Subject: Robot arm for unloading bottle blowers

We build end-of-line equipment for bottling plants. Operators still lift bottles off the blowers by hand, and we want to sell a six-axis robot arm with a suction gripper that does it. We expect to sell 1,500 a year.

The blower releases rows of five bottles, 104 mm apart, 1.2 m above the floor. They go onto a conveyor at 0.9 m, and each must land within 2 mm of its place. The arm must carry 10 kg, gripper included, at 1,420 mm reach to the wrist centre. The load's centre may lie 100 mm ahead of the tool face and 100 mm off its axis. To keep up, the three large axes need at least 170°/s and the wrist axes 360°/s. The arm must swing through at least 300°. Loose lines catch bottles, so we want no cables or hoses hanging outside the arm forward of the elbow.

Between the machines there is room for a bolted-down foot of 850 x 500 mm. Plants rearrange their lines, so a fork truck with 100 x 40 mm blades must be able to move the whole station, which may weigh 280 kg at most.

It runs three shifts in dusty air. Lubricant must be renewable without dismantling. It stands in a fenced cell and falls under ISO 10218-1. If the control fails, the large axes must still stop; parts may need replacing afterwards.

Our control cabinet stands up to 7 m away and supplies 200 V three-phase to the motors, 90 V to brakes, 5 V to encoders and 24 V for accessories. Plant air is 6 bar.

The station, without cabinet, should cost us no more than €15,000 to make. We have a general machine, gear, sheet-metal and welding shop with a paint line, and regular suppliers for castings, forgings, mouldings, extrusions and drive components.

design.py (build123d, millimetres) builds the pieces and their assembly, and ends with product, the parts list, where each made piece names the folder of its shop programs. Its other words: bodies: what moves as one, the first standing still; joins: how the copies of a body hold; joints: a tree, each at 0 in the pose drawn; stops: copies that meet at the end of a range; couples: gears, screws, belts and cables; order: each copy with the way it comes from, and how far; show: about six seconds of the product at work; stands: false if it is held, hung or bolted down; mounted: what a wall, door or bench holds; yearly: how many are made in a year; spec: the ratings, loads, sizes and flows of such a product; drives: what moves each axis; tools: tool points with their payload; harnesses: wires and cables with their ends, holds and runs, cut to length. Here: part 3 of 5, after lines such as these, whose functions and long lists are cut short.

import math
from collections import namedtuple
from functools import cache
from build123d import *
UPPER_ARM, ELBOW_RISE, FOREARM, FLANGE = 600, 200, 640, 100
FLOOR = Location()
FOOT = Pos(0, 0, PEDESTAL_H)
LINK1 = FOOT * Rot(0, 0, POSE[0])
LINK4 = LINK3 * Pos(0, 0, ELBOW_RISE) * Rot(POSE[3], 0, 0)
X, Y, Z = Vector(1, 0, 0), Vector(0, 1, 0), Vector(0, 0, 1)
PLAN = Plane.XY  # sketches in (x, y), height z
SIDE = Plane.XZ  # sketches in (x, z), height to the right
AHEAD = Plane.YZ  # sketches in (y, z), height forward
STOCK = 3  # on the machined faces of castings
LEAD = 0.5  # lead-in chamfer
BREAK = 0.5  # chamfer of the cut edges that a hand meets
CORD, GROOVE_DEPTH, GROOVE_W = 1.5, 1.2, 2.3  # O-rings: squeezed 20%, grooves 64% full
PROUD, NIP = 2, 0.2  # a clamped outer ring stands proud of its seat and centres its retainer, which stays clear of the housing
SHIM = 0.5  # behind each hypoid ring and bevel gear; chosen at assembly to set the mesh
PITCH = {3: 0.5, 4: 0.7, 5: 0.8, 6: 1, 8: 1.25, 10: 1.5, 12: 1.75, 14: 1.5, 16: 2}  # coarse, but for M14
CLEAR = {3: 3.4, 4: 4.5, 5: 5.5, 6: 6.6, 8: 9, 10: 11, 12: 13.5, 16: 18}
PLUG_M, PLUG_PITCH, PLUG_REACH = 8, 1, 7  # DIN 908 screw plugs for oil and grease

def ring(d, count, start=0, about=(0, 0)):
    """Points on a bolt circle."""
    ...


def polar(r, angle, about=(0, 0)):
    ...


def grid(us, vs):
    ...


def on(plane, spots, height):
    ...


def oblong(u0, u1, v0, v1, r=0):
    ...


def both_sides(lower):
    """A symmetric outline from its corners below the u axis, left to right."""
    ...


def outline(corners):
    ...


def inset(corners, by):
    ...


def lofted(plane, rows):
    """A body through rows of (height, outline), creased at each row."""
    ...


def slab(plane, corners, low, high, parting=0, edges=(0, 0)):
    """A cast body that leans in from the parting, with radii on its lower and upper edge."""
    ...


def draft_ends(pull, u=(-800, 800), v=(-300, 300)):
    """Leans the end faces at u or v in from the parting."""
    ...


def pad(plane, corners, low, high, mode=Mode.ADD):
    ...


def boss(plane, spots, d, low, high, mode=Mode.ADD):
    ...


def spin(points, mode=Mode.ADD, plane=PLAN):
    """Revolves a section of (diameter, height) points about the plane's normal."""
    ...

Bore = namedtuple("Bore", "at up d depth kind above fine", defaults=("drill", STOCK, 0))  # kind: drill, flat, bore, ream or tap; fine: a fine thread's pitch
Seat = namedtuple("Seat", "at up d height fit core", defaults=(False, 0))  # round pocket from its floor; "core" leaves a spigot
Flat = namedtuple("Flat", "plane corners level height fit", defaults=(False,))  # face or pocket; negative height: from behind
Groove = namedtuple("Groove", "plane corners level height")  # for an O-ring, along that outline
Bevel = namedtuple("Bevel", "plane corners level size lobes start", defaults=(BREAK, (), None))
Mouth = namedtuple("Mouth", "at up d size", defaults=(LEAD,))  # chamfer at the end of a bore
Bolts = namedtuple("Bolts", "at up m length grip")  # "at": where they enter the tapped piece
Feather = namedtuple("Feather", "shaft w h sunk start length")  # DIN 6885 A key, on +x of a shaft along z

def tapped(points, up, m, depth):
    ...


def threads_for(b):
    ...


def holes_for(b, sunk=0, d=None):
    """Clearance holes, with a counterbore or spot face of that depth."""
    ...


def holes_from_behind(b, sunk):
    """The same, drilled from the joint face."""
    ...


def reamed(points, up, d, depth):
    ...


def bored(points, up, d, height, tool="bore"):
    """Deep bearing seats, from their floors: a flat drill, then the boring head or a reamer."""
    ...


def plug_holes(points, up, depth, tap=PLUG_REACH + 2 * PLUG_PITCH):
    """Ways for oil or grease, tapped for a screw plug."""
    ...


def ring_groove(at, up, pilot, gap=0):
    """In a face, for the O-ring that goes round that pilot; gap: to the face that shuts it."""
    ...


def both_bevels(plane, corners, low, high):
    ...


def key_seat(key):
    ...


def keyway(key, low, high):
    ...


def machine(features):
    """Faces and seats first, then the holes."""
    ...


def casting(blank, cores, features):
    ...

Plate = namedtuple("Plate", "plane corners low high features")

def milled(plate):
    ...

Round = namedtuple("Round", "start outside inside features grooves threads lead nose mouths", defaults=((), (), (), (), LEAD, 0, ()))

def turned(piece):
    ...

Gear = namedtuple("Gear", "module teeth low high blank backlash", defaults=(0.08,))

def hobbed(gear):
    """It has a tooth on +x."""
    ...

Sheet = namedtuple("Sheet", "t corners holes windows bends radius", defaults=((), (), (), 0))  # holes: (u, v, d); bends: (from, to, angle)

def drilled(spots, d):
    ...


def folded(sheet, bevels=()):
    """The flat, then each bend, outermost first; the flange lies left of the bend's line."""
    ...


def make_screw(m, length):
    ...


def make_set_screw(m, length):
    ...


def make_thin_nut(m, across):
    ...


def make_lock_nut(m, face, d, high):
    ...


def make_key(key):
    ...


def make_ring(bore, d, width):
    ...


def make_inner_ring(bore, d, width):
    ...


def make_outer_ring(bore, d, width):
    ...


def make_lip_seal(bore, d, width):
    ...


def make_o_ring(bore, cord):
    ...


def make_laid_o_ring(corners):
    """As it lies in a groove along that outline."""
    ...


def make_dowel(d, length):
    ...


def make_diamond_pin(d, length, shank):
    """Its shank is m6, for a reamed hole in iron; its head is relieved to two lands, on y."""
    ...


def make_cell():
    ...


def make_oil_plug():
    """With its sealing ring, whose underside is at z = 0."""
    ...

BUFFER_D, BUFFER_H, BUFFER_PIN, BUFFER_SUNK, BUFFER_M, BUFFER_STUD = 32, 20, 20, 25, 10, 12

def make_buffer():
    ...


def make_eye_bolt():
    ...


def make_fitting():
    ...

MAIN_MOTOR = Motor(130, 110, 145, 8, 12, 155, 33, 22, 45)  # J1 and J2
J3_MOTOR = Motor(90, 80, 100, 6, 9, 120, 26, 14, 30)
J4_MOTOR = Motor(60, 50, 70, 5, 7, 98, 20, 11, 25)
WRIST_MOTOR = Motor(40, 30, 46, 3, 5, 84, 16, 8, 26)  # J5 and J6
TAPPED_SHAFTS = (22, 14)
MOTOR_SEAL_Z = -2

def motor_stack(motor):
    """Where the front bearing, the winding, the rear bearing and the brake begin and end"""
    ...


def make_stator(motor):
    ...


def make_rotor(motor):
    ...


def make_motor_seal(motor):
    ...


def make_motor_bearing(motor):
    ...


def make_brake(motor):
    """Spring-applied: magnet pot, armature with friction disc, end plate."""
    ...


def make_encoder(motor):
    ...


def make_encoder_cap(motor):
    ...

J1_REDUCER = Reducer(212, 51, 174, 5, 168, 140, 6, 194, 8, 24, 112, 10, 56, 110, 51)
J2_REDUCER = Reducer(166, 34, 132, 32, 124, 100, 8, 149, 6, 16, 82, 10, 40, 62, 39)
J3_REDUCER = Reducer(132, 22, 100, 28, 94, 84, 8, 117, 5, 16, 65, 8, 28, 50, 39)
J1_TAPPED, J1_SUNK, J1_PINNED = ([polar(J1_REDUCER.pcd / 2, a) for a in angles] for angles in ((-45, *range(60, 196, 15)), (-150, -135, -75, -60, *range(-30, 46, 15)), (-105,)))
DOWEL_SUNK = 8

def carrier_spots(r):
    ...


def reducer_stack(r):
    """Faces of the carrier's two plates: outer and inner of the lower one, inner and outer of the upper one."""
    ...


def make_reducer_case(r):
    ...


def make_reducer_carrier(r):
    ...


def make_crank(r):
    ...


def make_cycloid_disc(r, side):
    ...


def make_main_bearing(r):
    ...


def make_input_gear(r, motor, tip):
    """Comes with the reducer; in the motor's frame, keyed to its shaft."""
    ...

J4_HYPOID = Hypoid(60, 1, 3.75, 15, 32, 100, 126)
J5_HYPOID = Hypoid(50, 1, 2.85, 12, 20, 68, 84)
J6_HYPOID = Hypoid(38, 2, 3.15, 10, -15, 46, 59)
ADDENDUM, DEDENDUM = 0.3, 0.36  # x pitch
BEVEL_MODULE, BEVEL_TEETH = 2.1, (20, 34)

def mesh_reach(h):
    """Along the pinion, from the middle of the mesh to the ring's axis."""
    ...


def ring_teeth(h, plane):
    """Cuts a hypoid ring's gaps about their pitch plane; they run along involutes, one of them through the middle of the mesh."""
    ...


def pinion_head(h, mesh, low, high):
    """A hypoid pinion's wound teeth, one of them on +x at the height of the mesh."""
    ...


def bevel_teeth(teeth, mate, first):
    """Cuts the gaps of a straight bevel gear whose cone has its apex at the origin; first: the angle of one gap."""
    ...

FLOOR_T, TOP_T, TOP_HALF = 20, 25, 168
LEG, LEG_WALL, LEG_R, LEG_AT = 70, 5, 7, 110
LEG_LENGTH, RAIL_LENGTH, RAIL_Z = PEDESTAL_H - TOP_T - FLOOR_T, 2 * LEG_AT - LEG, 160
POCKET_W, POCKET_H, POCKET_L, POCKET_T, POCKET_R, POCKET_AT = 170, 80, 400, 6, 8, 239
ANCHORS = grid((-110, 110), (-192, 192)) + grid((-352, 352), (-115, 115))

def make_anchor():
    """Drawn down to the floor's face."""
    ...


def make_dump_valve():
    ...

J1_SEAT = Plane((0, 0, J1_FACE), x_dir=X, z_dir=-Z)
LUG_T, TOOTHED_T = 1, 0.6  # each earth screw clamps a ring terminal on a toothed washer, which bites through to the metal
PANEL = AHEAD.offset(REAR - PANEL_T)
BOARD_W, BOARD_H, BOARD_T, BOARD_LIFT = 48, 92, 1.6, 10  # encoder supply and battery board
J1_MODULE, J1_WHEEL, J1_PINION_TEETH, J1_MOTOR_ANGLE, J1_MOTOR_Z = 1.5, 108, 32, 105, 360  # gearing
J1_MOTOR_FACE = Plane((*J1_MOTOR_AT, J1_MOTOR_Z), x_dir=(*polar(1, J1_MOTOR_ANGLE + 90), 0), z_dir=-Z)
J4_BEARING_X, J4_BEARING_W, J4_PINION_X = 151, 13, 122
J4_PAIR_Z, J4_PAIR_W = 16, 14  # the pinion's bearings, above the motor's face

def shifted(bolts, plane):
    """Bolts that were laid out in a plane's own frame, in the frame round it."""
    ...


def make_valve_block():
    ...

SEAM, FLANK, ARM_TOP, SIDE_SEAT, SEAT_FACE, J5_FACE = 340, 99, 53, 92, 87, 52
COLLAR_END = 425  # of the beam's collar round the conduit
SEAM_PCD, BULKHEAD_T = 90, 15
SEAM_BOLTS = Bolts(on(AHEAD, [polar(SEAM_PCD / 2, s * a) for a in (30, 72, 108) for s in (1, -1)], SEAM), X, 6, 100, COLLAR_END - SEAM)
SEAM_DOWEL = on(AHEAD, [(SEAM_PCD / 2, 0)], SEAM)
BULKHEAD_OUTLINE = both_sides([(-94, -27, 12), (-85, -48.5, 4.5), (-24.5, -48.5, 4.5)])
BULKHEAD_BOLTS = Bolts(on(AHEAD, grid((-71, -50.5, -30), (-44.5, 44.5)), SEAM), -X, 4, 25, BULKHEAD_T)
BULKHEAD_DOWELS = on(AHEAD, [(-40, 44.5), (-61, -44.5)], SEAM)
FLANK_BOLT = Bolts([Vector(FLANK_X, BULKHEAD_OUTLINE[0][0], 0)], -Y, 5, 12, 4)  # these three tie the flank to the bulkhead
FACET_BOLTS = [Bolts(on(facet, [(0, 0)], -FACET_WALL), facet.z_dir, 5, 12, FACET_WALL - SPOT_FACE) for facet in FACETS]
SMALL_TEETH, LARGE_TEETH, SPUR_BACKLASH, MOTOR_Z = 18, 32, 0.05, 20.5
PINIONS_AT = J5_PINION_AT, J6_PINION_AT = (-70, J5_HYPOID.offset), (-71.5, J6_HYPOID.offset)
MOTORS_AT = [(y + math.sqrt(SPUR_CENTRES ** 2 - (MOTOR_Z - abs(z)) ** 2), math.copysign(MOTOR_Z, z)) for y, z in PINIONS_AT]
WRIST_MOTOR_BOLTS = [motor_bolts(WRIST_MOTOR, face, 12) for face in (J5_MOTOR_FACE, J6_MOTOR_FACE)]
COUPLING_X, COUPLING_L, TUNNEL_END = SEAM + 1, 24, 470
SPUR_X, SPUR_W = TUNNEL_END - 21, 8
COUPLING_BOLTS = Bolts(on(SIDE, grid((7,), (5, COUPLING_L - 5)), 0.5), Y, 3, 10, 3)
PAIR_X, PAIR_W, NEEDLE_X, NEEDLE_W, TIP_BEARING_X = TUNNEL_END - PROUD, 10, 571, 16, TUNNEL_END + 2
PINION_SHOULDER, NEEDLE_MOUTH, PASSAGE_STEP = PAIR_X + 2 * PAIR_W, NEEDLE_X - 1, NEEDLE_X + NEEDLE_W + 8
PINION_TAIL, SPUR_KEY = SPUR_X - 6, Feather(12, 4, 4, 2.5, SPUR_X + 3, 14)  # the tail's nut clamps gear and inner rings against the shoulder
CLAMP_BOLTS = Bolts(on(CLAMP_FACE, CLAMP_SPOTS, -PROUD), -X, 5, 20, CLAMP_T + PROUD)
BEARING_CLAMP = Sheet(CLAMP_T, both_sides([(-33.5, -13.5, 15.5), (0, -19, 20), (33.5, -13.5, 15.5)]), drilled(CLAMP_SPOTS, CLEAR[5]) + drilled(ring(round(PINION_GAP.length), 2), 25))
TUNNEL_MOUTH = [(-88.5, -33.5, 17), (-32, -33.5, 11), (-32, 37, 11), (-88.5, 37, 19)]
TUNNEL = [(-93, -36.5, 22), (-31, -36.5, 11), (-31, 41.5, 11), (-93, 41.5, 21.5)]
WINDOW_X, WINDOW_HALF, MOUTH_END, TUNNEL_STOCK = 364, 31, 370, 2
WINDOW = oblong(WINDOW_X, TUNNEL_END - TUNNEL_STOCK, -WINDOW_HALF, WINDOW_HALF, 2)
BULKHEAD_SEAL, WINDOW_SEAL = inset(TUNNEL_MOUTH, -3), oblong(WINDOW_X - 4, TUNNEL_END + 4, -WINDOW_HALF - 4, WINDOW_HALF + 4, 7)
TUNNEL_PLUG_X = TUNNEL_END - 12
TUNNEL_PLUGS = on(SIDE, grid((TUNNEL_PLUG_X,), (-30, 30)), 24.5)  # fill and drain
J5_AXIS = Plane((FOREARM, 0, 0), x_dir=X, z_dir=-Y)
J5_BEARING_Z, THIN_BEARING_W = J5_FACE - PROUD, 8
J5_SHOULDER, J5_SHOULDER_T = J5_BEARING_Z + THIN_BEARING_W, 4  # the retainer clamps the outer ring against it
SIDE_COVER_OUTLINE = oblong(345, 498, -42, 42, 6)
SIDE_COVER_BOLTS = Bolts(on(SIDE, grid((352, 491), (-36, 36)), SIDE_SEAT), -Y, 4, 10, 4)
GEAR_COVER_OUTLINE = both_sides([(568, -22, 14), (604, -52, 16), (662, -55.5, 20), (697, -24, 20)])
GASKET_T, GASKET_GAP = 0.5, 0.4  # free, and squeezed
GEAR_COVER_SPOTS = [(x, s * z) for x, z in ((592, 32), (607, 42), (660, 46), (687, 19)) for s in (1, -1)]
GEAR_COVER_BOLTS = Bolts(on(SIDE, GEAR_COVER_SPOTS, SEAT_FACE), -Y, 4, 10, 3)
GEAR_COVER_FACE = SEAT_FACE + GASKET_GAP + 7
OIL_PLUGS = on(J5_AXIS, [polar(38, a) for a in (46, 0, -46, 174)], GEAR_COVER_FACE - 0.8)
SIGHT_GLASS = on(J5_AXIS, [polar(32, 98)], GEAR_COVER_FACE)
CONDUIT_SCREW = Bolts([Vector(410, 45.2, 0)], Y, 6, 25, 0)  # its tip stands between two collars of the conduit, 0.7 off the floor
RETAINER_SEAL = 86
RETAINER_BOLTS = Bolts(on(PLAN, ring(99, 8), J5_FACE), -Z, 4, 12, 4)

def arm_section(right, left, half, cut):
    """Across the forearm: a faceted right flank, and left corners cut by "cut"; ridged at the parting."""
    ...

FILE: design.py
GROMMET_X, SLEEVE_END = 436, SEAM + 10  # the grommet grips the vacuum tubes between the J4 and the J6 twist


def make_conduit():
    waist = [(d, GROMMET_X + step) for d, step in ((36, 17), (33.2, 12), (33.2, 0), (36, -5))]  # squeezes the grommet
    collars = [(d, CONDUIT_SCREW.at[0].X + step) for d, step in ((39, -8), (44, -5), (44, -3.1), (39, -3.1), (39, 3.1), (44, 3.1), (44, 5), (39, 8))]
    ribs = [(d, x + step) for x in range(430, 542, 7) for d, step in ((39, 0), (42.5, 1.5), (42.5, 4), (39, 5.5))]
    with BuildPart() as part:
        spin([(36, SEAM), (48.8, SEAM), (48.8, SLEEVE_END), (39, SLEEVE_END), *collars, *ribs, (36, ribs[-1][1]), *waist])
    return part.part


BEAM_HEAD = both_sides([(584, -20, 10), (606, -52.5, 16), (662, -57, 20), (698.5, -24.5, 20), (699.5, 0, 0)])
BEAM_CUTS = [
    Flat(AHEAD, oblong(-120, 80, -80, 80, 25), SEAM, -5),
    Flat(SIDE, oblong(344, 499, -60, 60, 10), SIDE_SEAT, 10),
    Flat(SIDE, oblong(566, 720, -80, 80, 20), SEAT_FACE, 10),
    Flat(SIDE, oblong(COLLAR_END, 470, -72, 72, 12), 20.5, -76),
    Seat(X * SLEEVE_END, -X, 49, SLEEVE_END - SEAM),
    Flat(AHEAD, TUNNEL_MOUTH, MOUTH_END, SEAM - 1 - MOUTH_END),
    Flat(SIDE, oblong(TUNNEL_END - 16, TUNNEL_END, -27, 27, 6.5), 48, SIDE_SEAT - 47),
    Seat(J5_AXIS.origin - Y * (J5_SHOULDER + J5_SHOULDER_T), -Y, 88, 26),  # gear room
    Seat(J5_AXIS.origin - Y * (J5_SHOULDER - 2), -Y, 82, J5_SHOULDER_T + 3), Mouth(J5_AXIS.origin - Y * (J5_SHOULDER + J5_SHOULDER_T), -Y, 82, 2),
    Seat(J5_AXIS.origin - Y * J5_FACE, Y, 130, 8),
    Bevel(SIDE, BEAM_HEAD, SEAT_FACE, start=598), Bevel(SIDE, BEAM_HEAD, J5_FACE, -BREAK, start=606),
    Seat(J5_AXIS.origin - Y * J5_SHOULDER, Y, 86, THIN_BEARING_W - PROUD, True),  # crossed-roller bearing
    ring_groove(J5_AXIS.origin - Y * J5_FACE, Y, RETAINER_SEAL, NIP),
    *[Bore(p, -X, d, 0, "flat", 2 * TUNNEL_STOCK) for spots, d in ((PINIONS_AT, 33.5), (MOTORS_AT, 18)) for p in on(AHEAD, spots, TUNNEL_END)],
    *bored(on(AHEAD, PINIONS_AT, PINION_SHOULDER), -X, 32, PINION_SHOULDER - PAIR_X),
    *bored(on(AHEAD, PINIONS_AT, NEEDLE_X + NEEDLE_W), -X, 21.97, NEEDLE_X + NEEDLE_W - PINION_SHOULDER, "ream"),  # R6, for drawn cups in light alloy
    *[Bore(p, -X, 23, 0, "flat", p.X - PINION_SHOULDER) for p in on(AHEAD, PINIONS_AT, NEEDLE_MOUTH)],
    *[Bore(p, -X, 26, 0, "flat", 2) for p in on(AHEAD, PINIONS_AT, PINION_SHOULDER + 2)],
    *[Bore(p, -X, 20, 0, "flat", p.X - NEEDLE_X - NEEDLE_W) for p in on(AHEAD, PINIONS_AT, PASSAGE_STEP)],
    *reamed(SEAM_DOWEL, -X, 6.02, 9), *reamed(BULKHEAD_DOWELS, -X, 4, 5), *reamed(on(AHEAD, MOTORS_AT, TUNNEL_END), -X, 13, 8),
    *threads_for(BULKHEAD_BOLTS), *threads_for(SIDE_COVER_BOLTS), *threads_for(GEAR_COVER_BOLTS), *threads_for(shifted(RETAINER_BOLTS, J5_AXIS)),
    Bore(CONDUIT_SCREW.at[0], Y, 15, 0, "flat", 10), *threads_for(CONDUIT_SCREW),
    *[Bore(p, Y, 15, 0, "flat", 5) for p in TUNNEL_PLUGS], *plug_holes(TUNNEL_PLUGS, Y, 15, 12.5),
]
DEEP_HOLES = [
    *holes_from_behind(SEAM_BOLTS, 0), *threads_for(CLAMP_BOLTS), *[Bore(p, -X, 17, 14) for p in on(AHEAD, PINIONS_AT, PASSAGE_STEP)],
    # Lead-ins of the six bearing seats, which are filled blind
    *[Mouth(p, -X, d, size) for spots, x, d, size in ((PINIONS_AT, TUNNEL_END, 32, 0.7), (PINIONS_AT, NEEDLE_MOUTH, 22, LEAD), (MOTORS_AT, TUNNEL_END, 13, 1)) for p in on(AHEAD, spots, x)],
]


@cache
def wrist_beam_blank():
    with BuildPart() as part:
        pad(SIDE, BEAM_HEAD, J5_FACE - 7, SEAT_FACE + 5)
        draft_ends(PLAN, v=(-SEAT_FACE - 4, 6 - J5_FACE))
        rows = ((SEAM - 5, FLANK, 53, 26), (COLLAR_END - 1, FLANK, 53, 26), (COLLAR_END + 2, FLANK, 50, 26),  # the collar's face runs out in a cast chamfer
                (440, FLANK, -6, 12), (448, FLANK, -22, 8), (500, FLANK, -22, 8), (556, 95, -47, 8), (625, 90, -47, 8))
        add(lofted(AHEAD, [(x, arm_section(right, left, ARM_TOP, cut)) for x, right, left, cut in rows]))
        add(slab(PLAN, oblong(TUNNEL_PLUG_X - 10, TUNNEL_PLUG_X + 10, -32, -22.4, 3), -40, 40))  # under the tunnel's plugs
        draft_ends(PLAN, (SEAM - STOCK, 800))
    return part.part


@cache
def wrist_beam_cores():
    with BuildPart() as tunnel:
        pad(AHEAD, inset(TUNNEL_MOUTH, TUNNEL_STOCK), SEAM - 8, MOUTH_END - TUNNEL_STOCK)
        pad(AHEAD, TUNNEL, MOUTH_END - TUNNEL_STOCK, TUNNEL_END - TUNNEL_STOCK)
        pad(SIDE, WINDOW, 70, FLANK + 5)
        boss(AHEAD, PINIONS_AT, 18, TUNNEL_END - TUNNEL_STOCK, TUNNEL_END + 80)
    with BuildPart() as passage:
        boss(AHEAD, [(0, 0)], 46, SEAM - 8, 450)
    with BuildPart() as gear_room:
        boss(J5_AXIS, [(0, 0)], 76, 40, 100)
    return [tunnel.part, passage.part, gear_room.part]


def make_wrist_beam():
    return casting(wrist_beam_blank(), wrist_beam_cores(), BEAM_CUTS + DEEP_HOLES)


BULKHEAD = Plate(AHEAD, BULKHEAD_OUTLINE, SEAM - BULKHEAD_T, SEAM, [
    Groove(AHEAD, BULKHEAD_SEAL, SEAM - GROOVE_DEPTH, GROOVE_DEPTH),
    *[Seat(p, -X, WRIST_MOTOR.pilot, 4, True) for p in on(AHEAD, MOTORS_AT, SEAM - BULKHEAD_T + 4)], *[Seat(p, -X, 24, BULKHEAD_T - 3) for p in on(AHEAD, MOTORS_AT, SEAM + 1)],
    *reamed([p - X * BULKHEAD_T for p in BULKHEAD_DOWELS], -X, 4.02, BULKHEAD_T + 1),
    *holes_for(BULKHEAD_BOLTS), *[h for bolts in (*WRIST_MOTOR_BOLTS, FLANK_BOLT, *FACET_BOLTS) for h in threads_for(bolts)]])

SIDE_COVER = Plate(SIDE, SIDE_COVER_OUTLINE, SIDE_SEAT, FLANK, [
    Bevel(SIDE, SIDE_COVER_OUTLINE, FLANK, 1.5), Groove(SIDE, WINDOW_SEAL, SIDE_SEAT + GROOVE_DEPTH, -GROOVE_DEPTH), *holes_for(SIDE_COVER_BOLTS, 5)])
GEAR_COVER = Plate(SIDE, GEAR_COVER_OUTLINE, SEAT_FACE + GASKET_GAP, GEAR_COVER_FACE, [
    Bevel(SIDE, GEAR_COVER_OUTLINE, GEAR_COVER_FACE, 1.5), *holes_for(GEAR_COVER_BOLTS, 5),
    *[Bore(p, -Y, 15, 0, "flat", 1) for p in OIL_PLUGS], *plug_holes(OIL_PLUGS, -Y, 12), *tapped(SIGHT_GLASS, -Y, 14, 10.5)])
GEAR_GASKET = Sheet(GASKET_T, GEAR_COVER_OUTLINE, drilled(GEAR_COVER_SPOTS, CLEAR[4]) + [(FOREARM, 0, 88)])
LARGE_SPUR = Gear(1, LARGE_TEETH, SPUR_X, SPUR_X + SPUR_W, Round(SPUR_X, [(LARGE_TEETH + 2, SPUR_X + SPUR_W), (22, PAIR_X - 1), (19, PAIR_X)], [(SPUR_KEY.shaft, PAIR_X)]), SPUR_BACKLASH)
DRIVE_SHAFT = Gear(1, SMALL_TEETH, SPUR_X - 1, SPUR_X + SPUR_W + 1, Round(COUPLING_X + COUPLING_L / 2, [
    (WRIST_MOTOR.shaft, COUPLING_X + COUPLING_L), (14, SPUR_X - 1), (SMALL_TEETH + 2, SPUR_X + SPUR_W + 1), (8, TIP_BEARING_X), (6, TIP_BEARING_X + 5)]), SPUR_BACKLASH)
J5_RETAINER = Round(J5_FACE - 8, [(110, J5_FACE - NIP)], [(85, J5_FACE - 4), (81, J5_BEARING_Z), (86, J5_FACE - NIP)], holes_for(RETAINER_BOLTS, 5))


def make_bulkhead():
    return milled(BULKHEAD)


def make_bearing_clamp():
    return folded(BEARING_CLAMP)


def make_side_cover():
    return milled(SIDE_COVER)


def make_gear_cover():
    return milled(GEAR_COVER)


def make_gear_gasket():
    return folded(GEAR_GASKET)


def make_large_spur():
    with BuildPart() as part:
        add(hobbed(LARGE_SPUR))
        keyway(SPUR_KEY, SPUR_X, PAIR_X)
    return part.part


def make_drive_shaft():
    return hobbed(DRIVE_SHAFT)


def make_j5_retainer():
    return turned(J5_RETAINER)


def make_coupling():
    with BuildPart() as part:
        add(turned(Round(0, [(22, COUPLING_L)], [(WRIST_MOTOR.shaft, COUPLING_L)], holes_for(COUPLING_BOLTS, 9, 5.8))))
        pad(PLAN, oblong(0, 12, -0.5, 0.5), 0, COUPLING_L, Mode.SUBTRACT)
        machine([Bore(p, Y, COUPLING_BOLTS.m, 10, "tap", 0.5) for p in COUPLING_BOLTS.at])
    return part.part


def make_sight_glass():
    with BuildPart() as part:
        spin([(0, -6.5), (14, -6.5), (14, 0), (22, 0), (22, 2), (20, 3), (14, 3), (13, 1.5), (0, 1.5)])
    return part.part


def make_wrist_pinion(h, low, high):
    """Its hardened shank is the needle bearing's inner race."""
    neck = NEEDLE_X + NEEDLE_W + 6
    with BuildPart() as part:
        spin([(0, PINION_TAIL), (11, PINION_TAIL), (12, PINION_TAIL + LEAD), (12, PINION_SHOULDER), (16, PINION_SHOULDER), (16, neck), (11, neck + 4), (11, low), (0, low)])
        add(pinion_head(h, FOREARM - mesh_reach(h), low, high))
        machine([key_seat(SPUR_KEY)])
    return part.part


# ================================================================ wrist, link 5. Round the J5 axis z runs to the right
EAR_FACE, HUB_FOOT, HUB_END, BEVEL_PAIR_W, J6_NUT_Z = 43, 39, 60, 9, 72
WRIST_REAR, J6_BEARING_X, CAP_FRONT, SPINDLE_NUT_X = 6, 44, 60, 23
J6_SHOULDER = J6_BEARING_X + THIN_BEARING_W
WRIST_FRONT = J6_SHOULDER - PROUD
# The J5 ring gear is centred in the crossed roller; its screws clamp the inner ring against the steel hub, and the hub to the housing
J5_PINNED, *J5_RING_SPOTS = ring(59, 8)
J5_RING_BOLTS = Bolts(on(PLAN, J5_RING_SPOTS, EAR_FACE), Z, 4, 20, 12.5)
CAP_OUTLINE, CAP_SEAL, EAR_SEAL = oblong(-EAR_FACE, EAR_FACE + 2, -45, 45, 20), 77, 63
CAP_BOLTS = Bolts(on(AHEAD, ring(95, 4, 45), WRIST_FRONT), X, 4, 20, CAP_FRONT - WRIST_FRONT)
SPINDLE_KEY = Feather(55, 5, 5, 3, SPINDLE_NUT_X + 2, 18)
ADAPTER_BOLTS = Bolts(on(PLAN, ring(54, 8, 22.5), FLANGE), Z, 4, 20, 12)
DOWEL_AT = Vector(27, 0, FLANGE)
WRIST_PLUG_AT, WRIST_PLUG_FACE = (33, -14), 46  # the bevel gears' oil: fill above and drain below, beside the way of the vacuum tubes
WRIST_PLUGS = [(Vector(*WRIST_PLUG_AT, s * WRIST_PLUG_FACE), Z * s) for s in (1, -1)]

WRIST_CUTS = [
    Flat(SIDE, oblong(-70, 80, -70, 70, 25), EAR_FACE, 6),
    Seat(-Y * HUB_FOOT + Y * 0.5, -Y, 48, EAR_FACE - HUB_FOOT + 0.5, True),  # the hub's pilot
    Seat(-Y * 30, -Y, 47, 9), ring_groove(-Y * EAR_FACE, -Y, EAR_SEAL),
    Flat(AHEAD, oblong(-70, 70, -70, 70, 25), WRIST_FRONT, 6),
    Seat(X * J6_BEARING_X, X, 76, THIN_BEARING_W - PROUD, True),  # crossed-roller bearing
    Seat(X * 15, X, 73, 30),
    Seat(X * 10, X, 58, 5, True),  # lip seal
    Seat(X * 2, X, 51, 9), ring_groove(X * WRIST_FRONT, X, CAP_SEAL, NIP),
    *threads_for(shifted(J5_RING_BOLTS, SIDE)), *reamed(on(SIDE, [J5_PINNED], EAR_FACE), -Y, 4, EAR_FACE - HUB_FOOT), *threads_for(CAP_BOLTS),
    *[h for p, up in WRIST_PLUGS for h in (Bore(p, up, 22, 0, "flat", 5), *plug_holes([p], up, 15))],
]


@cache
def wrist_housing_blank():
    def section(r):
        return both_sides([(-EAR_FACE - STOCK, 0, 0), (-EAR_FACE - 1.8, -45, 4), (EAR_FACE + 2, -45, r), (EAR_FACE + 3.2, 0, 0)])

    with BuildPart() as ear:
        spin([(0, 23), (76, 23), (88, 29), (88, EAR_FACE + 4), (0, EAR_FACE + 4)], plane=SIDE)
        draft_ends(PLAN, v=(-EAR_FACE - 2.8, -24))
    with BuildPart() as part:
        add(lofted(AHEAD, [(WRIST_REAR - 1, inset(section(42), 4)), (WRIST_REAR + 4, section(42)), (22, section(42)), (36, section(20)), (WRIST_FRONT + 5, section(20))]))
        draft_ends(PLAN, (WRIST_REAR, WRIST_FRONT + STOCK))
        add(ear.part)
        top = WRIST_PLUG_FACE + 2
        spin([(0, -top), (18, -top), (21, 0), (18, top), (0, top)], plane=Plane((*WRIST_PLUG_AT, 0)))  # bosses for the oil plugs
    return part.part


@cache
def wrist_housing_cores():
    with BuildPart() as room:
        spin([(0, 0), (45, 0), (45, 18), (67, 18), (67, 60), (0, 60)], plane=AHEAD)
    with BuildPart() as bevel_room:
        boss(SIDE, [(-2, 0)], 34, 33, 50)
    return [room.part, bevel_room.part]


def make_wrist_housing():
    return casting(wrist_housing_blank(), wrist_housing_cores(), WRIST_CUTS)


J5_HUB = Round(HUB_FOOT, [(48, EAR_FACE), (77, J5_BEARING_Z), (48, HUB_END)], [(37, HUB_FOOT + BEVEL_PAIR_W), (33, HUB_END - BEVEL_PAIR_W), (37, HUB_END)],
               [*[Bore(p, -Z, CLEAR[4], 8) for p in J5_RING_BOLTS.at], *reamed(on(PLAN, [J5_PINNED], EAR_FACE), -Z, 4.02, 8)], lead=1.2)  # its rim is the seal's track
WRIST_CAP = Plate(AHEAD, CAP_OUTLINE, WRIST_FRONT + NIP, CAP_FRONT, [
    Seat(X * J6_SHOULDER, -X, 76, PROUD - NIP, True), Seat(X * (CAP_FRONT - 2), -X, 72, 6, True), Seat(X * (CAP_FRONT + 1), -X, 67, 4),
    Bevel(AHEAD, CAP_OUTLINE, CAP_FRONT), *holes_for(CAP_BOLTS)])
# The spindle's nut clamps the keyed bevel ring, its shim and the crossed roller's inner ring against the shoulder
TOOL_FLANGE = Round(8, [(50, 15), (52, SPINDLE_NUT_X + 0.5), (SPINDLE_KEY.shaft, J6_BEARING_X + 0.5), (60, J6_SHOULDER), (65, CAP_FRONT + 1), (86, 85), (63, FLANGE)], [(45, FLANGE)],
                    [key_seat(SPINDLE_KEY), *threads_for(ADAPTER_BOLTS), *reamed([DOWEL_AT], Z, 4, 5)], grooves=[(50.4, SPINDLE_NUT_X - 0.5, 2)], threads=[(52, 1, 15, SPINDLE_NUT_X - 1.5)])
SPINDLE_NUT = Round(16, [(58, SPINDLE_NUT_X)], [(52, SPINDLE_NUT_X)], [Flat(PLAN.rotated((0, 0, a)), oblong(22, 33, -2.5, 2.5, 2.5), 17.5, -2) for a in (0, 90, 180, 270)],
                    threads=[(52, 1, SPINDLE_NUT_X, 16)])


def make_j5_hub():
    return turned(J5_HUB)


def make_wrist_cap():
    return milled(WRIST_CAP)


def make_tool_flange():
    return turned(TOOL_FLANGE)


def make_spindle_nut():
    return turned(SPINDLE_NUT)


def make_j5_ring_gear():
    h, foot, shoulder = J5_HYPOID, J5_BEARING_Z + 0.5, J5_SHOULDER + SHIM
    level = -J5_PINION_AT[0] - h.d / 2
    tips = level + ADDENDUM * h.pitch
    with BuildPart() as part:
        spin([(48, foot), (69, foot), (70, foot + LEAD), (70, shoulder), (80, shoulder), (80, 60), (h.outer, 62), (h.outer, tips), (h.inner, tips), (h.inner, HUB_END), (48, HUB_END)])
        ring_teeth(h, PLAN.offset(level))
        machine(holes_for(J5_RING_BOLTS, 5))
        boss(PLAN, [J5_PINNED], 4.02, foot, HUB_END, Mode.SUBTRACT)
    return part.part


def spline(low, high):
    """Straight-sided, ISO 14, 6 x 16 x 20."""
    with BuildPart() as part:
        for angle in (0, 60, 120):
            pad(PLAN.rotated((0, 0, angle)), oblong(-11, 11, -2, 2), low, high)
        boss(PLAN, [(0, 0)], 20, low, high, Mode.INTERSECT)
        boss(PLAN, [(0, 0)], 16, low, high)
    return part.part


def make_j6_ring_gear():
    h, back = J6_HYPOID, HUB_END + SHIM
    level = -J6_PINION_AT[0] - h.d / 2
    tips = level + ADDENDUM * h.pitch
    with BuildPart() as part:
        spin([(0, back), (h.outer, back), (h.outer, tips), (h.inner, tips), (h.inner, level - 2), (28, level - 2), (28, J6_NUT_Z), (0, J6_NUT_Z)])
        ring_teeth(h, PLAN.offset(level))
        add(spline(back, J6_NUT_Z), mode=Mode.SUBTRACT)
    return part.part


def make_bevel_shaft():
    shoulder, end = HUB_FOOT - SHIM, J6_NUT_Z + 6.5
    with BuildPart() as part:
        spin([(0, 30.5), (40.2, 30.5), (45.6, 34.6), (35, 38), (25, 38), (25, shoulder), (20, shoulder), (20, HUB_END), (15, HUB_END), (15, end - LEAD), (14, end), (0, end)])
        bevel_teeth(*BEVEL_TEETH, 180 / BEVEL_TEETH[0])
        add(spline(HUB_END, J6_NUT_Z - 2))
    return part.part


def make_bevel_ring():
    back = J6_BEARING_X - SHIM
    with BuildPart() as part:
        spin([(SPINDLE_KEY.shaft, SPINDLE_NUT_X), (58.8, SPINDLE_NUT_X), (58.8, 21.1), (64, 16.7), (72, 18.8), (72, 26), (70, 27), (70, back - 1), (65, back), (SPINDLE_KEY.shaft, back)])
        bevel_teeth(*BEVEL_TEETH[::-1], 0)
        keyway(SPINDLE_KEY, 16, back)
    return part.part


# ================================================================ vacuum tool, link 6
BLOCK_X, TOOL_PLATE_X, BAR_X, BAR_W, BAR_Z, BAR_T, BAR_HALF = 22, 69, 81, 38, 7, 10, 283
HEADS = [104 * k for k in range(-2, 3)]
BRACKET_T, CUP_TILT = 15, 32
BLOCK_BOLTS = Bolts(on(PLAN, ring(56, 4, 45), FLANGE + BLOCK_X), Z, 5, 50, 41)
TOOL_PLATE_BOLTS = Bolts(on(AHEAD, grid((-33, 33), (-28, 34)), TOOL_PLATE_X), X, 6, 16, 5)
BAR_BOLTS = Bolts(on(AHEAD, grid((-52, -18, 18, 52), (BAR_Z + BAR_T / 2,)), BAR_X), -X, 5, 16, 6)
BRACKET_BOLTS = Bolts(on(PLAN, grid((BAR_X + 12, BAR_X + 28), (0,)), BAR_Z + BAR_T), -Z, 5, 16, 4.5)
HEAD_BOLTS = BRACKET_BOLTS._replace(at=[p + Y * y for y in HEADS for p in BRACKET_BOLTS.at])
BLOCK_INLETS, BLOCK_OUTLETS = on(AHEAD, grid((-13, 0, 13), (0,)), BLOCK_X), on(PLAN, grid((45,), (-32, -12, 0, 12, 32)), 48)
BLOCK_DOWEL, PLATE_DOWELS = on(AHEAD, [(-28, 0)], BLOCK_X), on(AHEAD, [(-36, -12), (36, 18)], TOOL_PLATE_X)  # the tool goes back one way only
GALLERY_PLUG = Vector(45, -45, 0)
CUP_AXIS = Plane((88, 0, 132), x_dir=Y, z_dir=X.rotate(Axis.Y, CUP_TILT))
FINGER_SPOTS = [(91, 96), (94, 176)]

TOOL_ADAPTER = Round(86, [(70, FLANGE + BLOCK_X)], [(63.05, FLANGE), (45, FLANGE + BLOCK_X)],
                     [*holes_for(ADAPTER_BOLTS, 11, 7.4), *threads_for(BLOCK_BOLTS), *reamed([DOWEL_AT], -Z, 4.02, 6),
                      *reamed([AHEAD.offset(-FLANGE).to_local_coords(p) for p in BLOCK_DOWEL], Z, 4, 5)])
BLOCK_OUTLINE, BLOCK_RECESS = oblong(-45, 45, -48, 48, 6), 3
TOOL_BLOCK = Plate(AHEAD, BLOCK_OUTLINE, BLOCK_X - BLOCK_RECESS, TOOL_PLATE_X, [
    *both_bevels(AHEAD, BLOCK_OUTLINE, BLOCK_X - BLOCK_RECESS, TOOL_PLATE_X),
    Seat(X * BLOCK_X, -X, 70.03, BLOCK_RECESS, True), *reamed(BLOCK_DOWEL, -X, 4.02, 6), *reamed(PLATE_DOWELS, X, 6, 8),
    *holes_for(shifted(BLOCK_BOLTS, AHEAD.offset(-FLANGE)), 7), *threads_for(TOOL_PLATE_BOLTS),
    Bore(GALLERY_PLUG, -Y, 6.75, 81), Bore(GALLERY_PLUG, -Y, 8, 8, "tap"),  # the vacuum gallery
    *[h for p in BLOCK_INLETS for h in (Bore(p, -X, 4.2, 22), Bore(p, -X, 5, 6, "tap"))],
    *[h for p in BLOCK_OUTLETS for h in (Bore(p, Z, 4.2, 47), Bore(p, Z, 5, 6, "tap"))]])
PLATE_OUTLINE, BAR_OUTLINE = oblong(-62, 62, -45, 45, 3), oblong(BAR_X, BAR_X + BAR_W, -BAR_HALF, BAR_HALF, 1)
TOOL_PLATE = Plate(AHEAD, PLATE_OUTLINE, TOOL_PLATE_X, BAR_X, [
    *both_bevels(AHEAD, PLATE_OUTLINE, TOOL_PLATE_X, BAR_X), *holes_for(TOOL_PLATE_BOLTS, 8), *holes_for(BAR_BOLTS, 7), *reamed(PLATE_DOWELS, -X, 6.02, 13)])
TOOL_BAR = Plate(PLAN, BAR_OUTLINE, BAR_Z, BAR_Z + BAR_T, [*both_bevels(PLAN, BAR_OUTLINE, BAR_Z, BAR_Z + BAR_T), *holes_for(HEAD_BOLTS, 6), *threads_for(BAR_BOLTS)])


def on_cup_axis(along, up, r):
    p = CUP_AXIS.from_local_coords((0, up, along))
    return p.X, p.Z, r


HEAD_BRACKET = Plate(SIDE, [(BAR_X + 2, BAR_Z + BAR_T, 1), (BAR_X + BAR_W - 2, BAR_Z + BAR_T, 1), (129, 76, 2), (102, 92, 6), on_cup_axis(10, -12, 6), on_cup_axis(10, 12, 2), (103, 168, 6), (127, 154, 2),
                            (133, 165, 2), (104, 184, 6), (99, 204, 2), (86, 196, 2), on_cup_axis(-10, 12, 6), on_cup_axis(-10, -12, 2), (72, 80, 20), (BAR_X + 2, 50, 10)], -BRACKET_T / 2, BRACKET_T / 2, [
    *threads_for(BRACKET_BOLTS), Bore(CUP_AXIS.origin + CUP_AXIS.z_dir * -10, -CUP_AXIS.z_dir, 10.2, 21), *tapped(on(SIDE, FINGER_SPOTS, BRACKET_T / 2), -Y, 4, 17)])
FINGER_BOLTS = Bolts(on(SIDE, FINGER_SPOTS, BRACKET_T / 2), -Y, 4, 12, 6)
GUIDE_FINGER = Sheet(6, [(83, 88, 2), (104, 88, 2), (102, 190, 2), (87, 190, 2)], drilled(FINGER_SPOTS, CLEAR[4]))


def make_tool_adapter():
    return turned(TOOL_ADAPTER)


def make_tool_block():
    return milled(TOOL_BLOCK)


def make_tool_plate():
    return milled(TOOL_PLATE)


def make_tool_bar():
    return milled(TOOL_BAR)


def make_head_bracket():
    return milled(HEAD_BRACKET)


def make_guide_finger():
    return folded(GUIDE_FINGER)


STEM_PORT = Vector(0, -16, -56)


def make_cup_stem():
    with BuildPart() as part:
        spin([(5, -44), (8, -44), (8, -30), (10, -30), (10, 10), (15, 10), (15, 16), (11, 16), (11, 70), (15, 70), (15, 88), (3, 88), (3, -38), (5, -38)])
    return part.part


def make_stem_elbow():
    with BuildPart() as part:
        spin([(0, -40), (5, -40), (5, -44), (11, -44), (11, -62), (0, -62)])
        boss(SIDE, [(0, STEM_PORT.Z)], 10, 0, -STEM_PORT.Y)
        boss(PLAN, [(0, 0)], 2.5, STEM_PORT.Z, -40, Mode.SUBTRACT)
        boss(SIDE, [(0, STEM_PORT.Z)], 4, -2, -STEM_PORT.Y, Mode.SUBTRACT)
    return part.part


def make_suction_cup():
    with BuildPart() as part:
        spin([(3, 88), (18, 88), (22, 94), (48, 103), (48, 105), (20, 98), (3, 97)])
    return part.part


# ================================================================ the pieces
YELLOW, GREY = "#f2cf12 paint", "#414345 paint"
IRON, CAST_ALU, ALU, STEEL, SHAFT, GEAR, ACETAL = ("cast iron", "aluminium A356", "aluminium 6061-T6", "mild steel S235", "steel C45", "alloy steel 42CrMo4", "acetal (POM)")
MADE = {
    "Floor plate": (STEEL, YELLOW), "Top plate": (STEEL, YELLOW), "Leg": (STEEL, YELLOW), "Rail": (STEEL, YELLOW), "Fork pocket": (STEEL, YELLOW),
    "Base": (IRON, GREY), "J1 stop": (STEEL, GREY), "Name plate": ("brass C260", "brass"), "Cable pipe": (SHAFT, "steel"), "Pipe liner": (ACETAL, "white plastic"),
    "Cable stay": (STEEL, "zinc steel"), "Connector panel": (STEEL, GREY), "Encoder board": ("FR4", "green"),
    "Turret": ("ductile iron", YELLOW), "Centre gear": (GEAR, "steel"), "J1 pinion": (GEAR, "steel"), "Cable hood": (STEEL, YELLOW),
    "Upper arm": (CAST_ALU, YELLOW), "Arm cover": (STEEL, YELLOW), "Washer plate": (SHAFT, "zinc steel"), "Washer ring": (SHAFT, "steel"),
    "Elbow housing": (CAST_ALU, YELLOW), "J4 cover": (ALU, "aluminium"), "J4 shaft": (SHAFT, "steel"), "J4 retainer": (SHAFT, "steel"), "Guide pipe": (ACETAL, "white plastic"),
    "Pinion retainer": (SHAFT, "steel"), "Box cover": (STEEL, YELLOW), "Cable guard": (STEEL, YELLOW), "Valve bracket": (STEEL, "zinc steel"),
    "Forearm": (CAST_ALU, YELLOW), "Wrist stay": (STEEL, "zinc steel"), "Wrist beam": (CAST_ALU, YELLOW), "Bulkhead": (ALU, "aluminium"), "Bearing clamp": (SHAFT, "blackened steel"),
    "Side cover": (ALU, YELLOW), "Gear cover": (ALU, YELLOW), "Gear gasket": ("rubber NBR", "black rubber"),
    "Large spur": (GEAR, "steel"), "Drive shaft": (GEAR, "steel"), "J5 retainer": (ALU, YELLOW), "J5 hub": (SHAFT, "steel"),
    "Wrist housing": (CAST_ALU, YELLOW), "Wrist cap": (ALU, YELLOW), "Tool flange": (SHAFT, "blackened steel"), "Spindle nut": (SHAFT, "blackened steel"),
    "Tool adapter": (ALU, "aluminium"), "Tool block": (ALU, "#c8801e paint"), "Tool plate": (ALU, "aluminium"), "Tool bar": (ALU, "aluminium"),
    "Head bracket": (ALU, "aluminium"), "Guide finger": (ALU, "aluminium"),
}
PIECES = {name: {"folder": name.lower().replace(" ", "_"), "material": material, "finish": finish} for name, (material, finish) in MADE.items()}
SHAPES = {name: (globals()["make_" + piece["folder"]],) for name, piece in PIECES.items()}
PLACES, BODIES, JOINS = {}, {"base": []}, []


def buy(name, sold_as, shape, finish=None, grams=None, **more):
    PIECES[name] = {"bought": sold_as, **{k: v for k, v in dict(finish=finish, grams=grams, **more).items() if v}}
    SHAPES[name] = shape
    return name


def thread(m, start, end, male=False, pitch=None):
    return {"male": male, "d": m, "pitch": pitch or PITCH[m], "from": list(start), "to": list(end)}


def nut_threads(m, spots, z0, z1):
    return [thread(m, (*p, z0), (*p, z1)) for p in spots]


def stud_thread(m, length):
    return [thread(m, (0, 0, 0), (0, 0, -length), True)]


def place(name, body, *spots):
    """Adds copies of a piece to a body, and gives their names."""
    known = PLACES.setdefault(name, [])
    names = [f"{name}-{len(known) + k + 1}" for k in range(len(spots))]
    known += spots
    BODIES.setdefault(body, []).extend(names)
    return names


def at(frame, plane, height=0):
    return frame * plane.offset(height).location


def standing(frame, points, up):
    return [frame * Plane(p, z_dir=up).location for p in points]


def point(frame, *p):
    return [round(c, 3) for c in (frame * Pos(*p)).position]


def way(frame, *v):
    return [round(c, 6) for c in ((frame * Pos(*v)).position - frame.position).normalized()]


def join(a, b, how):
    JOINS.append([a, b, how])


def put(names, frame=None, source=Z, travel=80):
    return {"put": names} if frame is None else {"put": names, "from": way(frame, *source), "travel": travel}


def aside(name, steps, frame, source, travel):
    """Built on the bench, then brought in as one."""
    return [{"group": name, "steps": steps}, put(["@" + name], frame, source, travel)]


def fit(name, body, spot, source=Z, travel=80):
    """One copy, which comes from a side of its own frame."""
    return put(place(name, body, spot), spot, source, travel)


def screws(bolts, body, frame, travel=None):
    """Class 12.9. Screws, set screws and nuts go in with thread locker, which also seals them"""
    size = f"M{bolts.m}x{bolts.length}"
    name = buy(f"Screw {size}", f"ISO4762 {size}", (make_screw, bolts.m, bolts.length), "blackened steel")
    return put(place(name, body, *standing(frame, [p + bolts.up * bolts.grip for p in bolts.at], bolts.up)), frame, bolts.up, travel or bolts.length + 20)


def earth_screws(bolts):
    washers = place("Toothed washer", "base", *standing(FOOT, bolts.at, bolts.up))
    return [put(washers, FOOT, bolts.up, 20), screws(bolts, "base", FOOT)]


def screwed_in(name, body, frame, points, up, travel=20):
    return put(place(name, body, *standing(frame, points, up)), frame, up, travel)


def set_screws(name, m, length, body, frame, points, up):
    buy(name, f"ISO4026 M{m}x{length}", (make_set_screw, m, length), "blackened steel")
    return put(place(name, body, *standing(frame, points, up)), frame, up, length + 20)


# Pairs stand back to back. A bearing is drawn as its two rings. Its journal is k5, and is drawn at the nominal size
BEARINGS = {  # sold as, (bore, outside, width), grams
    "686": ("BEARING 686", (6, 13, 5), 0), "6812": ("thin ball bearing 6812, 60 x 78 x 10", (60, 78, 10), 105),
    "7201": ("angular-contact ball bearing 7201 B, 12 x 32 x 10, for preloaded pairs", (12, 32, PAIR_W), 36),
    "7204": ("angular-contact ball bearing 7204 B, 20 x 47 x 14, for preloaded pairs", (20, 47, J4_PAIR_W), 110),
    "7904": ("angular-contact ball bearing 7904 A, 20 x 37 x 9, for preloaded pairs", (20, 37, BEVEL_PAIR_W), 36),
    "RB7013": ("crossed-roller bearing RB7013, 70 x 100 x 13, preloaded", (70, 100, J4_BEARING_W), 350),
    "RA7008": ("crossed-roller bearing RA7008, 70 x 86 x 8, preloaded", (70, 86, THIN_BEARING_W), 100),
    "RA6008": ("crossed-roller bearing RA6008, 60 x 76 x 8, preloaded", (60, 76, THIN_BEARING_W), 90)}


def bearing(kind, spot, source, shaft, housing, travel=80):
    """shaft and housing: (body, the copy that the ring is pressed to, if it is)."""
    sold_as, sizes, grams = BEARINGS[kind]
    names = []
    for side, shape, share, (body, seat) in (("inner", make_inner_ring, 0.35, shaft), ("outer", make_outer_ring, 0.65, housing)):
        names += place(buy(f"Bearing {kind} {side} ring", sold_as, (shape, *sizes), "steel", round(share * grams)), body, spot)
        if seat:
            join(names[-1], seat, "press")
    return put(names, spot, source, travel)


def lip_seal(sizes, spot, source, body, seat):
    """Drawn as fitted: free, its rim is 0.2 larger and its lip 1 smaller. The 65 and 77 sizes are moulded to order"""
    size = "x".join(map(str, sizes))
    step = fit(buy(f"Lip seal {size}", f"rotary shaft seal {size}", (make_lip_seal, *sizes), "black rubber", material="rubber NBR"), body, spot, source)
    join(step["put"][0], seat, "press")
    return step


def o_ring(pilot, body, spot, source, travel=120):
    name = buy(f"O-ring {pilot + 2}", f"ORING {pilot + 2}x{CORD}", (make_o_ring, pilot + 2, CORD), material="rubber NBR")
    return fit(name, body, spot * Pos(source * -GROOVE_DEPTH / 2), source, travel)


def laid_o_ring(name, corners, body, spot, source):
    bore = math.floor(outline(corners).length / math.pi - CORD)
    return fit(buy(name, f"O-ring {bore} x {CORD}, laid in a shaped groove", (make_laid_o_ring, corners), "black rubber", 1, material="rubber NBR"), body, spot * Pos(source * -GROOVE_DEPTH / 2), source, 40)


def shim(bore, d, body, spot, source, travel=80, thick=SHIM):
    size = f"{bore}x{d}x{thick}"
    return fit(buy(f"Shim {size}", f"ground steel shim ring {size}", (make_ring, bore, d, thick), "steel", material=SHAFT), body, spot, source, travel)


def feather(key, body, spot):
    size = f"{key.w}x{key.h}x{key.length}"
    return fit(buy(f"Key {size}", f"parallel key DIN 6885 A {size}", (make_key, key), "steel", material=SHAFT), body, spot * Pos(key.shaft / 2 - key.sunk, 0, key.start), X, 10)


LOCK_NUTS = {"KM1": (1, 12, 17, 22, 4), "KM2": (1, 15, 21, 25, 5), "KM4": (1, 20, 26, 32, 6), "KM13": (2, 65, 79, 85, 12)}  # pitch, thread, face, outside, height


def lock_nut(kind, body, spot, travel=40):
    pitch, m, *sizes = LOCK_NUTS[kind]
    name = buy(f"Lock nut {kind}", f"slotted lock nut DIN 981 {kind}, M{m}x{pitch}", (make_lock_nut, m, *sizes), "steel", material=SHAFT, threads=[thread(m, Z * 0, Z * sizes[-1], pitch=pitch)])
    return fit(name, body, spot, Z, travel)


def dowels(d, length, sunk, body, frame, points, up, seat):
    """Pressed that deep into the copy "seat"; a slide fit in the other piece."""
    names = place(buy(f"Dowel {d}x{length}", f"ISO2338 {d}x{length}", (make_dowel, d, length)), body, *standing(frame, [p - up * sunk for p in points], up))
    for name in names:
        join(name, seat, "press")
    return put(names, frame, up, 20)


def wound_in(name, h, spot, travel):
    """A hypoid pinion, with what it carries, is screwed the last of its way into its ring's teeth."""
    back = Vector(way(spot, 0, 0, -1))
    return {"put": ["@" + name], "path": [list(back * 25), list(back * travel)], "lead": -math.copysign(h.starts * h.pitch, h.offset), "at": point(spot, 0, 0, 0)}


MOTORS = {  # name, sold as, grams, cap
    MAIN_MOTOR: ("Main motor", "AC servo motor 200 V 1.6 kW 5 Nm 5000 rpm, 130 flange, with oil seal, 90 V brake and absolute encoder", 8600, "#b81c28 plastic"),
    J3_MOTOR: ("J3 motor", "AC servo motor 200 V 750 W 2.4 Nm 5000 rpm, 90 flange, with oil seal, 90 V brake and absolute encoder", 3700, "#b81c28 plastic"),
    J4_MOTOR: ("J4 motor", "AC servo motor 200 V 400 W 1.27 Nm 5000 rpm, 60 flange, with oil seal, 90 V brake and absolute encoder", 1600, "#b81c28 plastic"),
    WRIST_MOTOR: ("Wrist motor", "AC servo motor 200 V 200 W 0.5 Nm 6000 rpm, 40 flange, with oil seal, 90 V brake and absolute encoder", 700, "#b81c28 plastic")}


def servo(motor, spot, body, turning, phase=0):
    name, sold_as, grams, cap = MOTORS[motor]
    front, _, rear, _ = motor_stack(motor)
    tapped_end = nut_threads(6, [(0, 0)], motor.reach, motor.reach - 20) if motor.shaft in TAPPED_SHAFTS else None

    def part(what, shape, finish, share, **more):
        return buy(f"{name} {what}", sold_as, (shape, motor), finish, round(share * grams), **more)

    return [*place(part("stator", make_stator, "#151515 paint", 0.65), body, spot),
            *place(part("rotor", make_rotor, "steel", 0.2, threads=tapped_end), turning, spot * Rot(0, 0, phase)),
            *place(part("bearing", make_motor_bearing, "steel", 0.01), body, spot * Pos(0, 0, front[0]), spot * Pos(0, 0, rear[0])),
            *place(part("seal", make_motor_seal, "black rubber", 0.002, material="rubber NBR"), body, spot * Pos(0, 0, MOTOR_SEAL_Z)),
            *place(part("brake", make_brake, "zinc steel", 0.1), body, spot),
            *place(part("encoder", make_encoder, "aluminium", 0.02), body, spot),
            *place(part("cap", make_encoder_cap, cap, 0.01), body, spot)]


REDUCERS = {
    J1_REDUCER: ("J1 reducer", "hollow cycloidal reducer 37.6:1, 490 Nm, with centre gear", 9500),
    J2_REDUCER: ("J2 reducer", "cycloidal reducer 141:1, 565 Nm, with input gear", 7300),
    J3_REDUCER: ("J3 reducer", "cycloidal reducer 126:1, 245 Nm, with input gear", 3400)}


def reducer(r, spot, case, carrier):
    name, sold_as, grams = REDUCERS[r]
    bottom, _, high, top = reducer_stack(r)

    def part(what, shape, finish, share, **more):
        return buy(f"{name} {what}", sold_as, shape, finish, round(share * grams), **more)

    return [*place(part("case", (make_reducer_case, r), "#0c0c0c paint", 0.38, threads=r is J1_REDUCER and nut_threads(r.m, J1_TAPPED, 0, 20)), case, spot),
            *place(part("carrier", (make_reducer_carrier, r), "#0c0c0c paint", 0.3, threads=nut_threads(r.hub_m, carrier_spots(r), top, top - 17)), carrier, spot),
            *place(part("crank", (make_crank, r), "steel", 0.012), carrier, *[spot * Pos(*p) for p in ring(r.cranks, 3)]),
            *place(part("disc A", (make_cycloid_disc, r, 1), "steel", 0.12), carrier, spot),
            *place(part("disc B", (make_cycloid_disc, r, -1), "steel", 0.12), carrier, spot),
            *place(part("main bearing", (make_main_bearing, r), "steel", 0.02), case, spot * Pos(0, 0, bottom + 1), spot * Pos(0, 0, high))]


def geared_motor(axis, motor, r, spot, body, tip, screw, source_travel):
    """A J2 or J3 motor with the reducer's input gear keyed and screwed to its shaft."""
    gear = buy(f"{axis} input gear", REDUCERS[r][1], (make_input_gear, r, motor, tip), "steel", 250)
    return aside(f"{axis} motor", [
        put(servo(motor, spot, body, f"{axis} rotor")),
        fit(gear, f"{axis} rotor", spot),
        screws(Bolts([Z * (tip - 7)], Z, 6, screw, 0), f"{axis} rotor", spot),
        o_ring(motor.pilot, body, spot, Z)], spot, -Z, source_travel)


def meshing(phase, driver, follower, driver_teeth, follower_teeth):
    """How a wheel must be turned for its teeth to lie in the gaps of another."""
    toward = math.degrees(math.atan2(follower[1] - driver[1], follower[0] - driver[0]))
    return toward + 180 + 180 / follower_teeth - (phase - toward) * driver_teeth / follower_teeth


def along_arm(centre, phase=0, x=0):
    return at(LINK4, Plane((x, *centre), x_dir=(0, *polar(1, phase)), z_dir=X))


GAUGE_UNIT = "pressure gauge 63 mm, 10 bar"
MAIN_CONNECTOR = "heavy-duty connector 16 B, 72 crimp contacts, 250 V 10 A"
BATTERY_BOX = "battery box for four AA cells, 6 V, with screw-on lid"
PICKER = "suction cup 48 mm on a stem M10x1"
HYPOIDS = {h: f"hypoid gear set {h.teeth}:{h.starts}, case-hardened and lapped" for h in (J4_HYPOID, J5_HYPOID, J6_HYPOID)}
BEVELS = "straight bevel gear set 34:20, case-hardened and lapped"
FLIP = Rot(180, 0, 0)
buy("Anchor", "floor anchor M16 with plate washer", (make_anchor,), "blackened steel", 190)
buy("Washer M16", "ISO7089 M16", (make_ring, 17, 30, 3))
buy("Shaft washer", "end washer 6.4 x 28 x 3", (make_ring, 6.4, 28, 3), "steel", 14)

buy("Diamond pin", "diamond locating pin 6 x 16, hardened, shank m6, head 5.98 with 1 mm lands", (make_diamond_pin, 6, 16, DOWEL_SUNK - LEAD), "steel", 2.7)
buy("Standoff", "STANDOFF M3x10", (make_ring, 3, 4.2, BOARD_LIFT))
buy("Cell", "CELL AA", (make_cell,))
buy("Buffer", "stop buffer 32 x 20, urethane on a 20 mm pin of class 12.9 steel, stud M10", (make_buffer,), "black rubber", 125,
    threads=[thread(BUFFER_M, -Z * BUFFER_SUNK, -Z * (BUFFER_SUNK + BUFFER_STUD), True)])
buy("Oil plug", "flanged screw plug DIN 908 M8x1 with sealing ring", (make_oil_plug,), "blackened steel", 6, threads=[thread(PLUG_M, Z * 0, -Z * PLUG_REACH, True, PLUG_PITCH)])
buy("Toothed washer", "serrated lock washer DIN 6798 A 5.3", (make_ring, 5.3, 10, TOOTHED_T), "zinc steel", 0.3)  # drawn pressed flat
buy("Eye bolt", "eye bolt DIN 580 M8", (make_eye_bolt,), "zinc steel", 55, threads=stud_thread(8, 13))
buy("Sight glass", "oil sight glass M14x1.5 with sealing ring", (make_sight_glass,), "#4a3a1c plastic", 12, threads=stud_thread(14, 6.5))
buy("Fitting", "push-in fitting M5 for 4 mm tube", (make_fitting,), "black plastic", 4, threads=stud_thread(5, 4))
buy("Valve block", "vacuum ejector, 6 bar, with 24 V 2 W solenoid valves for suction and blow-off", (make_valve_block,), "#8d8b84 paint", 420)
buy("Dump valve", "shut-off and dump valve G1/4, 10 bar", (make_dump_valve,), "#2b2b2b paint", 900)
buy("Stem nut", "ISO4035 M10x1", (make_thin_nut, 10, 16), "blackened steel")
buy("Needle bearing", "drawn-cup needle bearing HK1616, 16 x 22 x 16", (make_ring, 16.04, 22, NEEDLE_W), "steel", 16)
buy("Coupling", "rigid clamp coupling 8 x 22 x 24", (make_coupling,), "blackened steel", 55, threads=[thread(3, p, p - Y * 8) for p in COUPLING_BOLTS.at])

# ================================================================ where they go, in the order of assembly
LEG_SPOTS = grid((-LEG_AT, LEG_AT), (-LEG_AT, LEG_AT))
PEDESTAL_STEPS = [
    put(place("Floor plate", "base", FLOOR)),
    put(place("Leg", "base", *[Pos(x, y, FLOOR_T) * Rot(0, 0, 180 * (y > 0)) for x, y in LEG_SPOTS]), FLOOR),
    put(place("Rail", "base", *[Pos(x, -RAIL_LENGTH / 2, RAIL_Z) * Rot(-90, 0, 0) for x in (-LEG_AT, LEG_AT)]), FLOOR, Z, 400),
    put(place("Rail", "base", Pos(RAIL_LENGTH / 2, 0, RAIL_Z) * Rot(0, 0, 90) * Rot(-90, 0, 0)), FLOOR, Z, 400),
    fit("Top plate", "base", FOOT),
    put(place("Fork pocket", "base", *[Pos(x, 10, FLOOR_T + POCKET_H) * Rot(180, 0, 0) for x in (-POCKET_AT, POCKET_AT)]), FLOOR),
    put(place("Anchor", "base", *[Pos(*p, FLOOR_T) for p in ANCHORS]), FLOOR, Z, 40),
]
for n in (1, 2, 3, 4):  # MAG fillet welds
    join(f"Leg-{n}", "Floor plate-1", "weld")
    join(f"Leg-{n}", "Top plate-1", "weld")
    join(f"Leg-{n}", f"Rail-{(n + 1) // 2}", "weld")
for n in (1, 2):
    join("Rail-3", f"Rail-{n}", "weld")
    join(f"Fork pocket-{n}", "Floor plate-1", "weld")

ON_PANEL, J1_SPOT, J1_MOTOR_SPOT = at(FOOT, PANEL), at(FOOT, J1_SEAT), at(LINK1, J1_MOTOR_FACE)
J1_WHEEL_SPOT, J1_PINION_PHASE = LINK1 * Rot(0, 0, J1_MOTOR_ANGLE), 180 / J1_PINION_TEETH
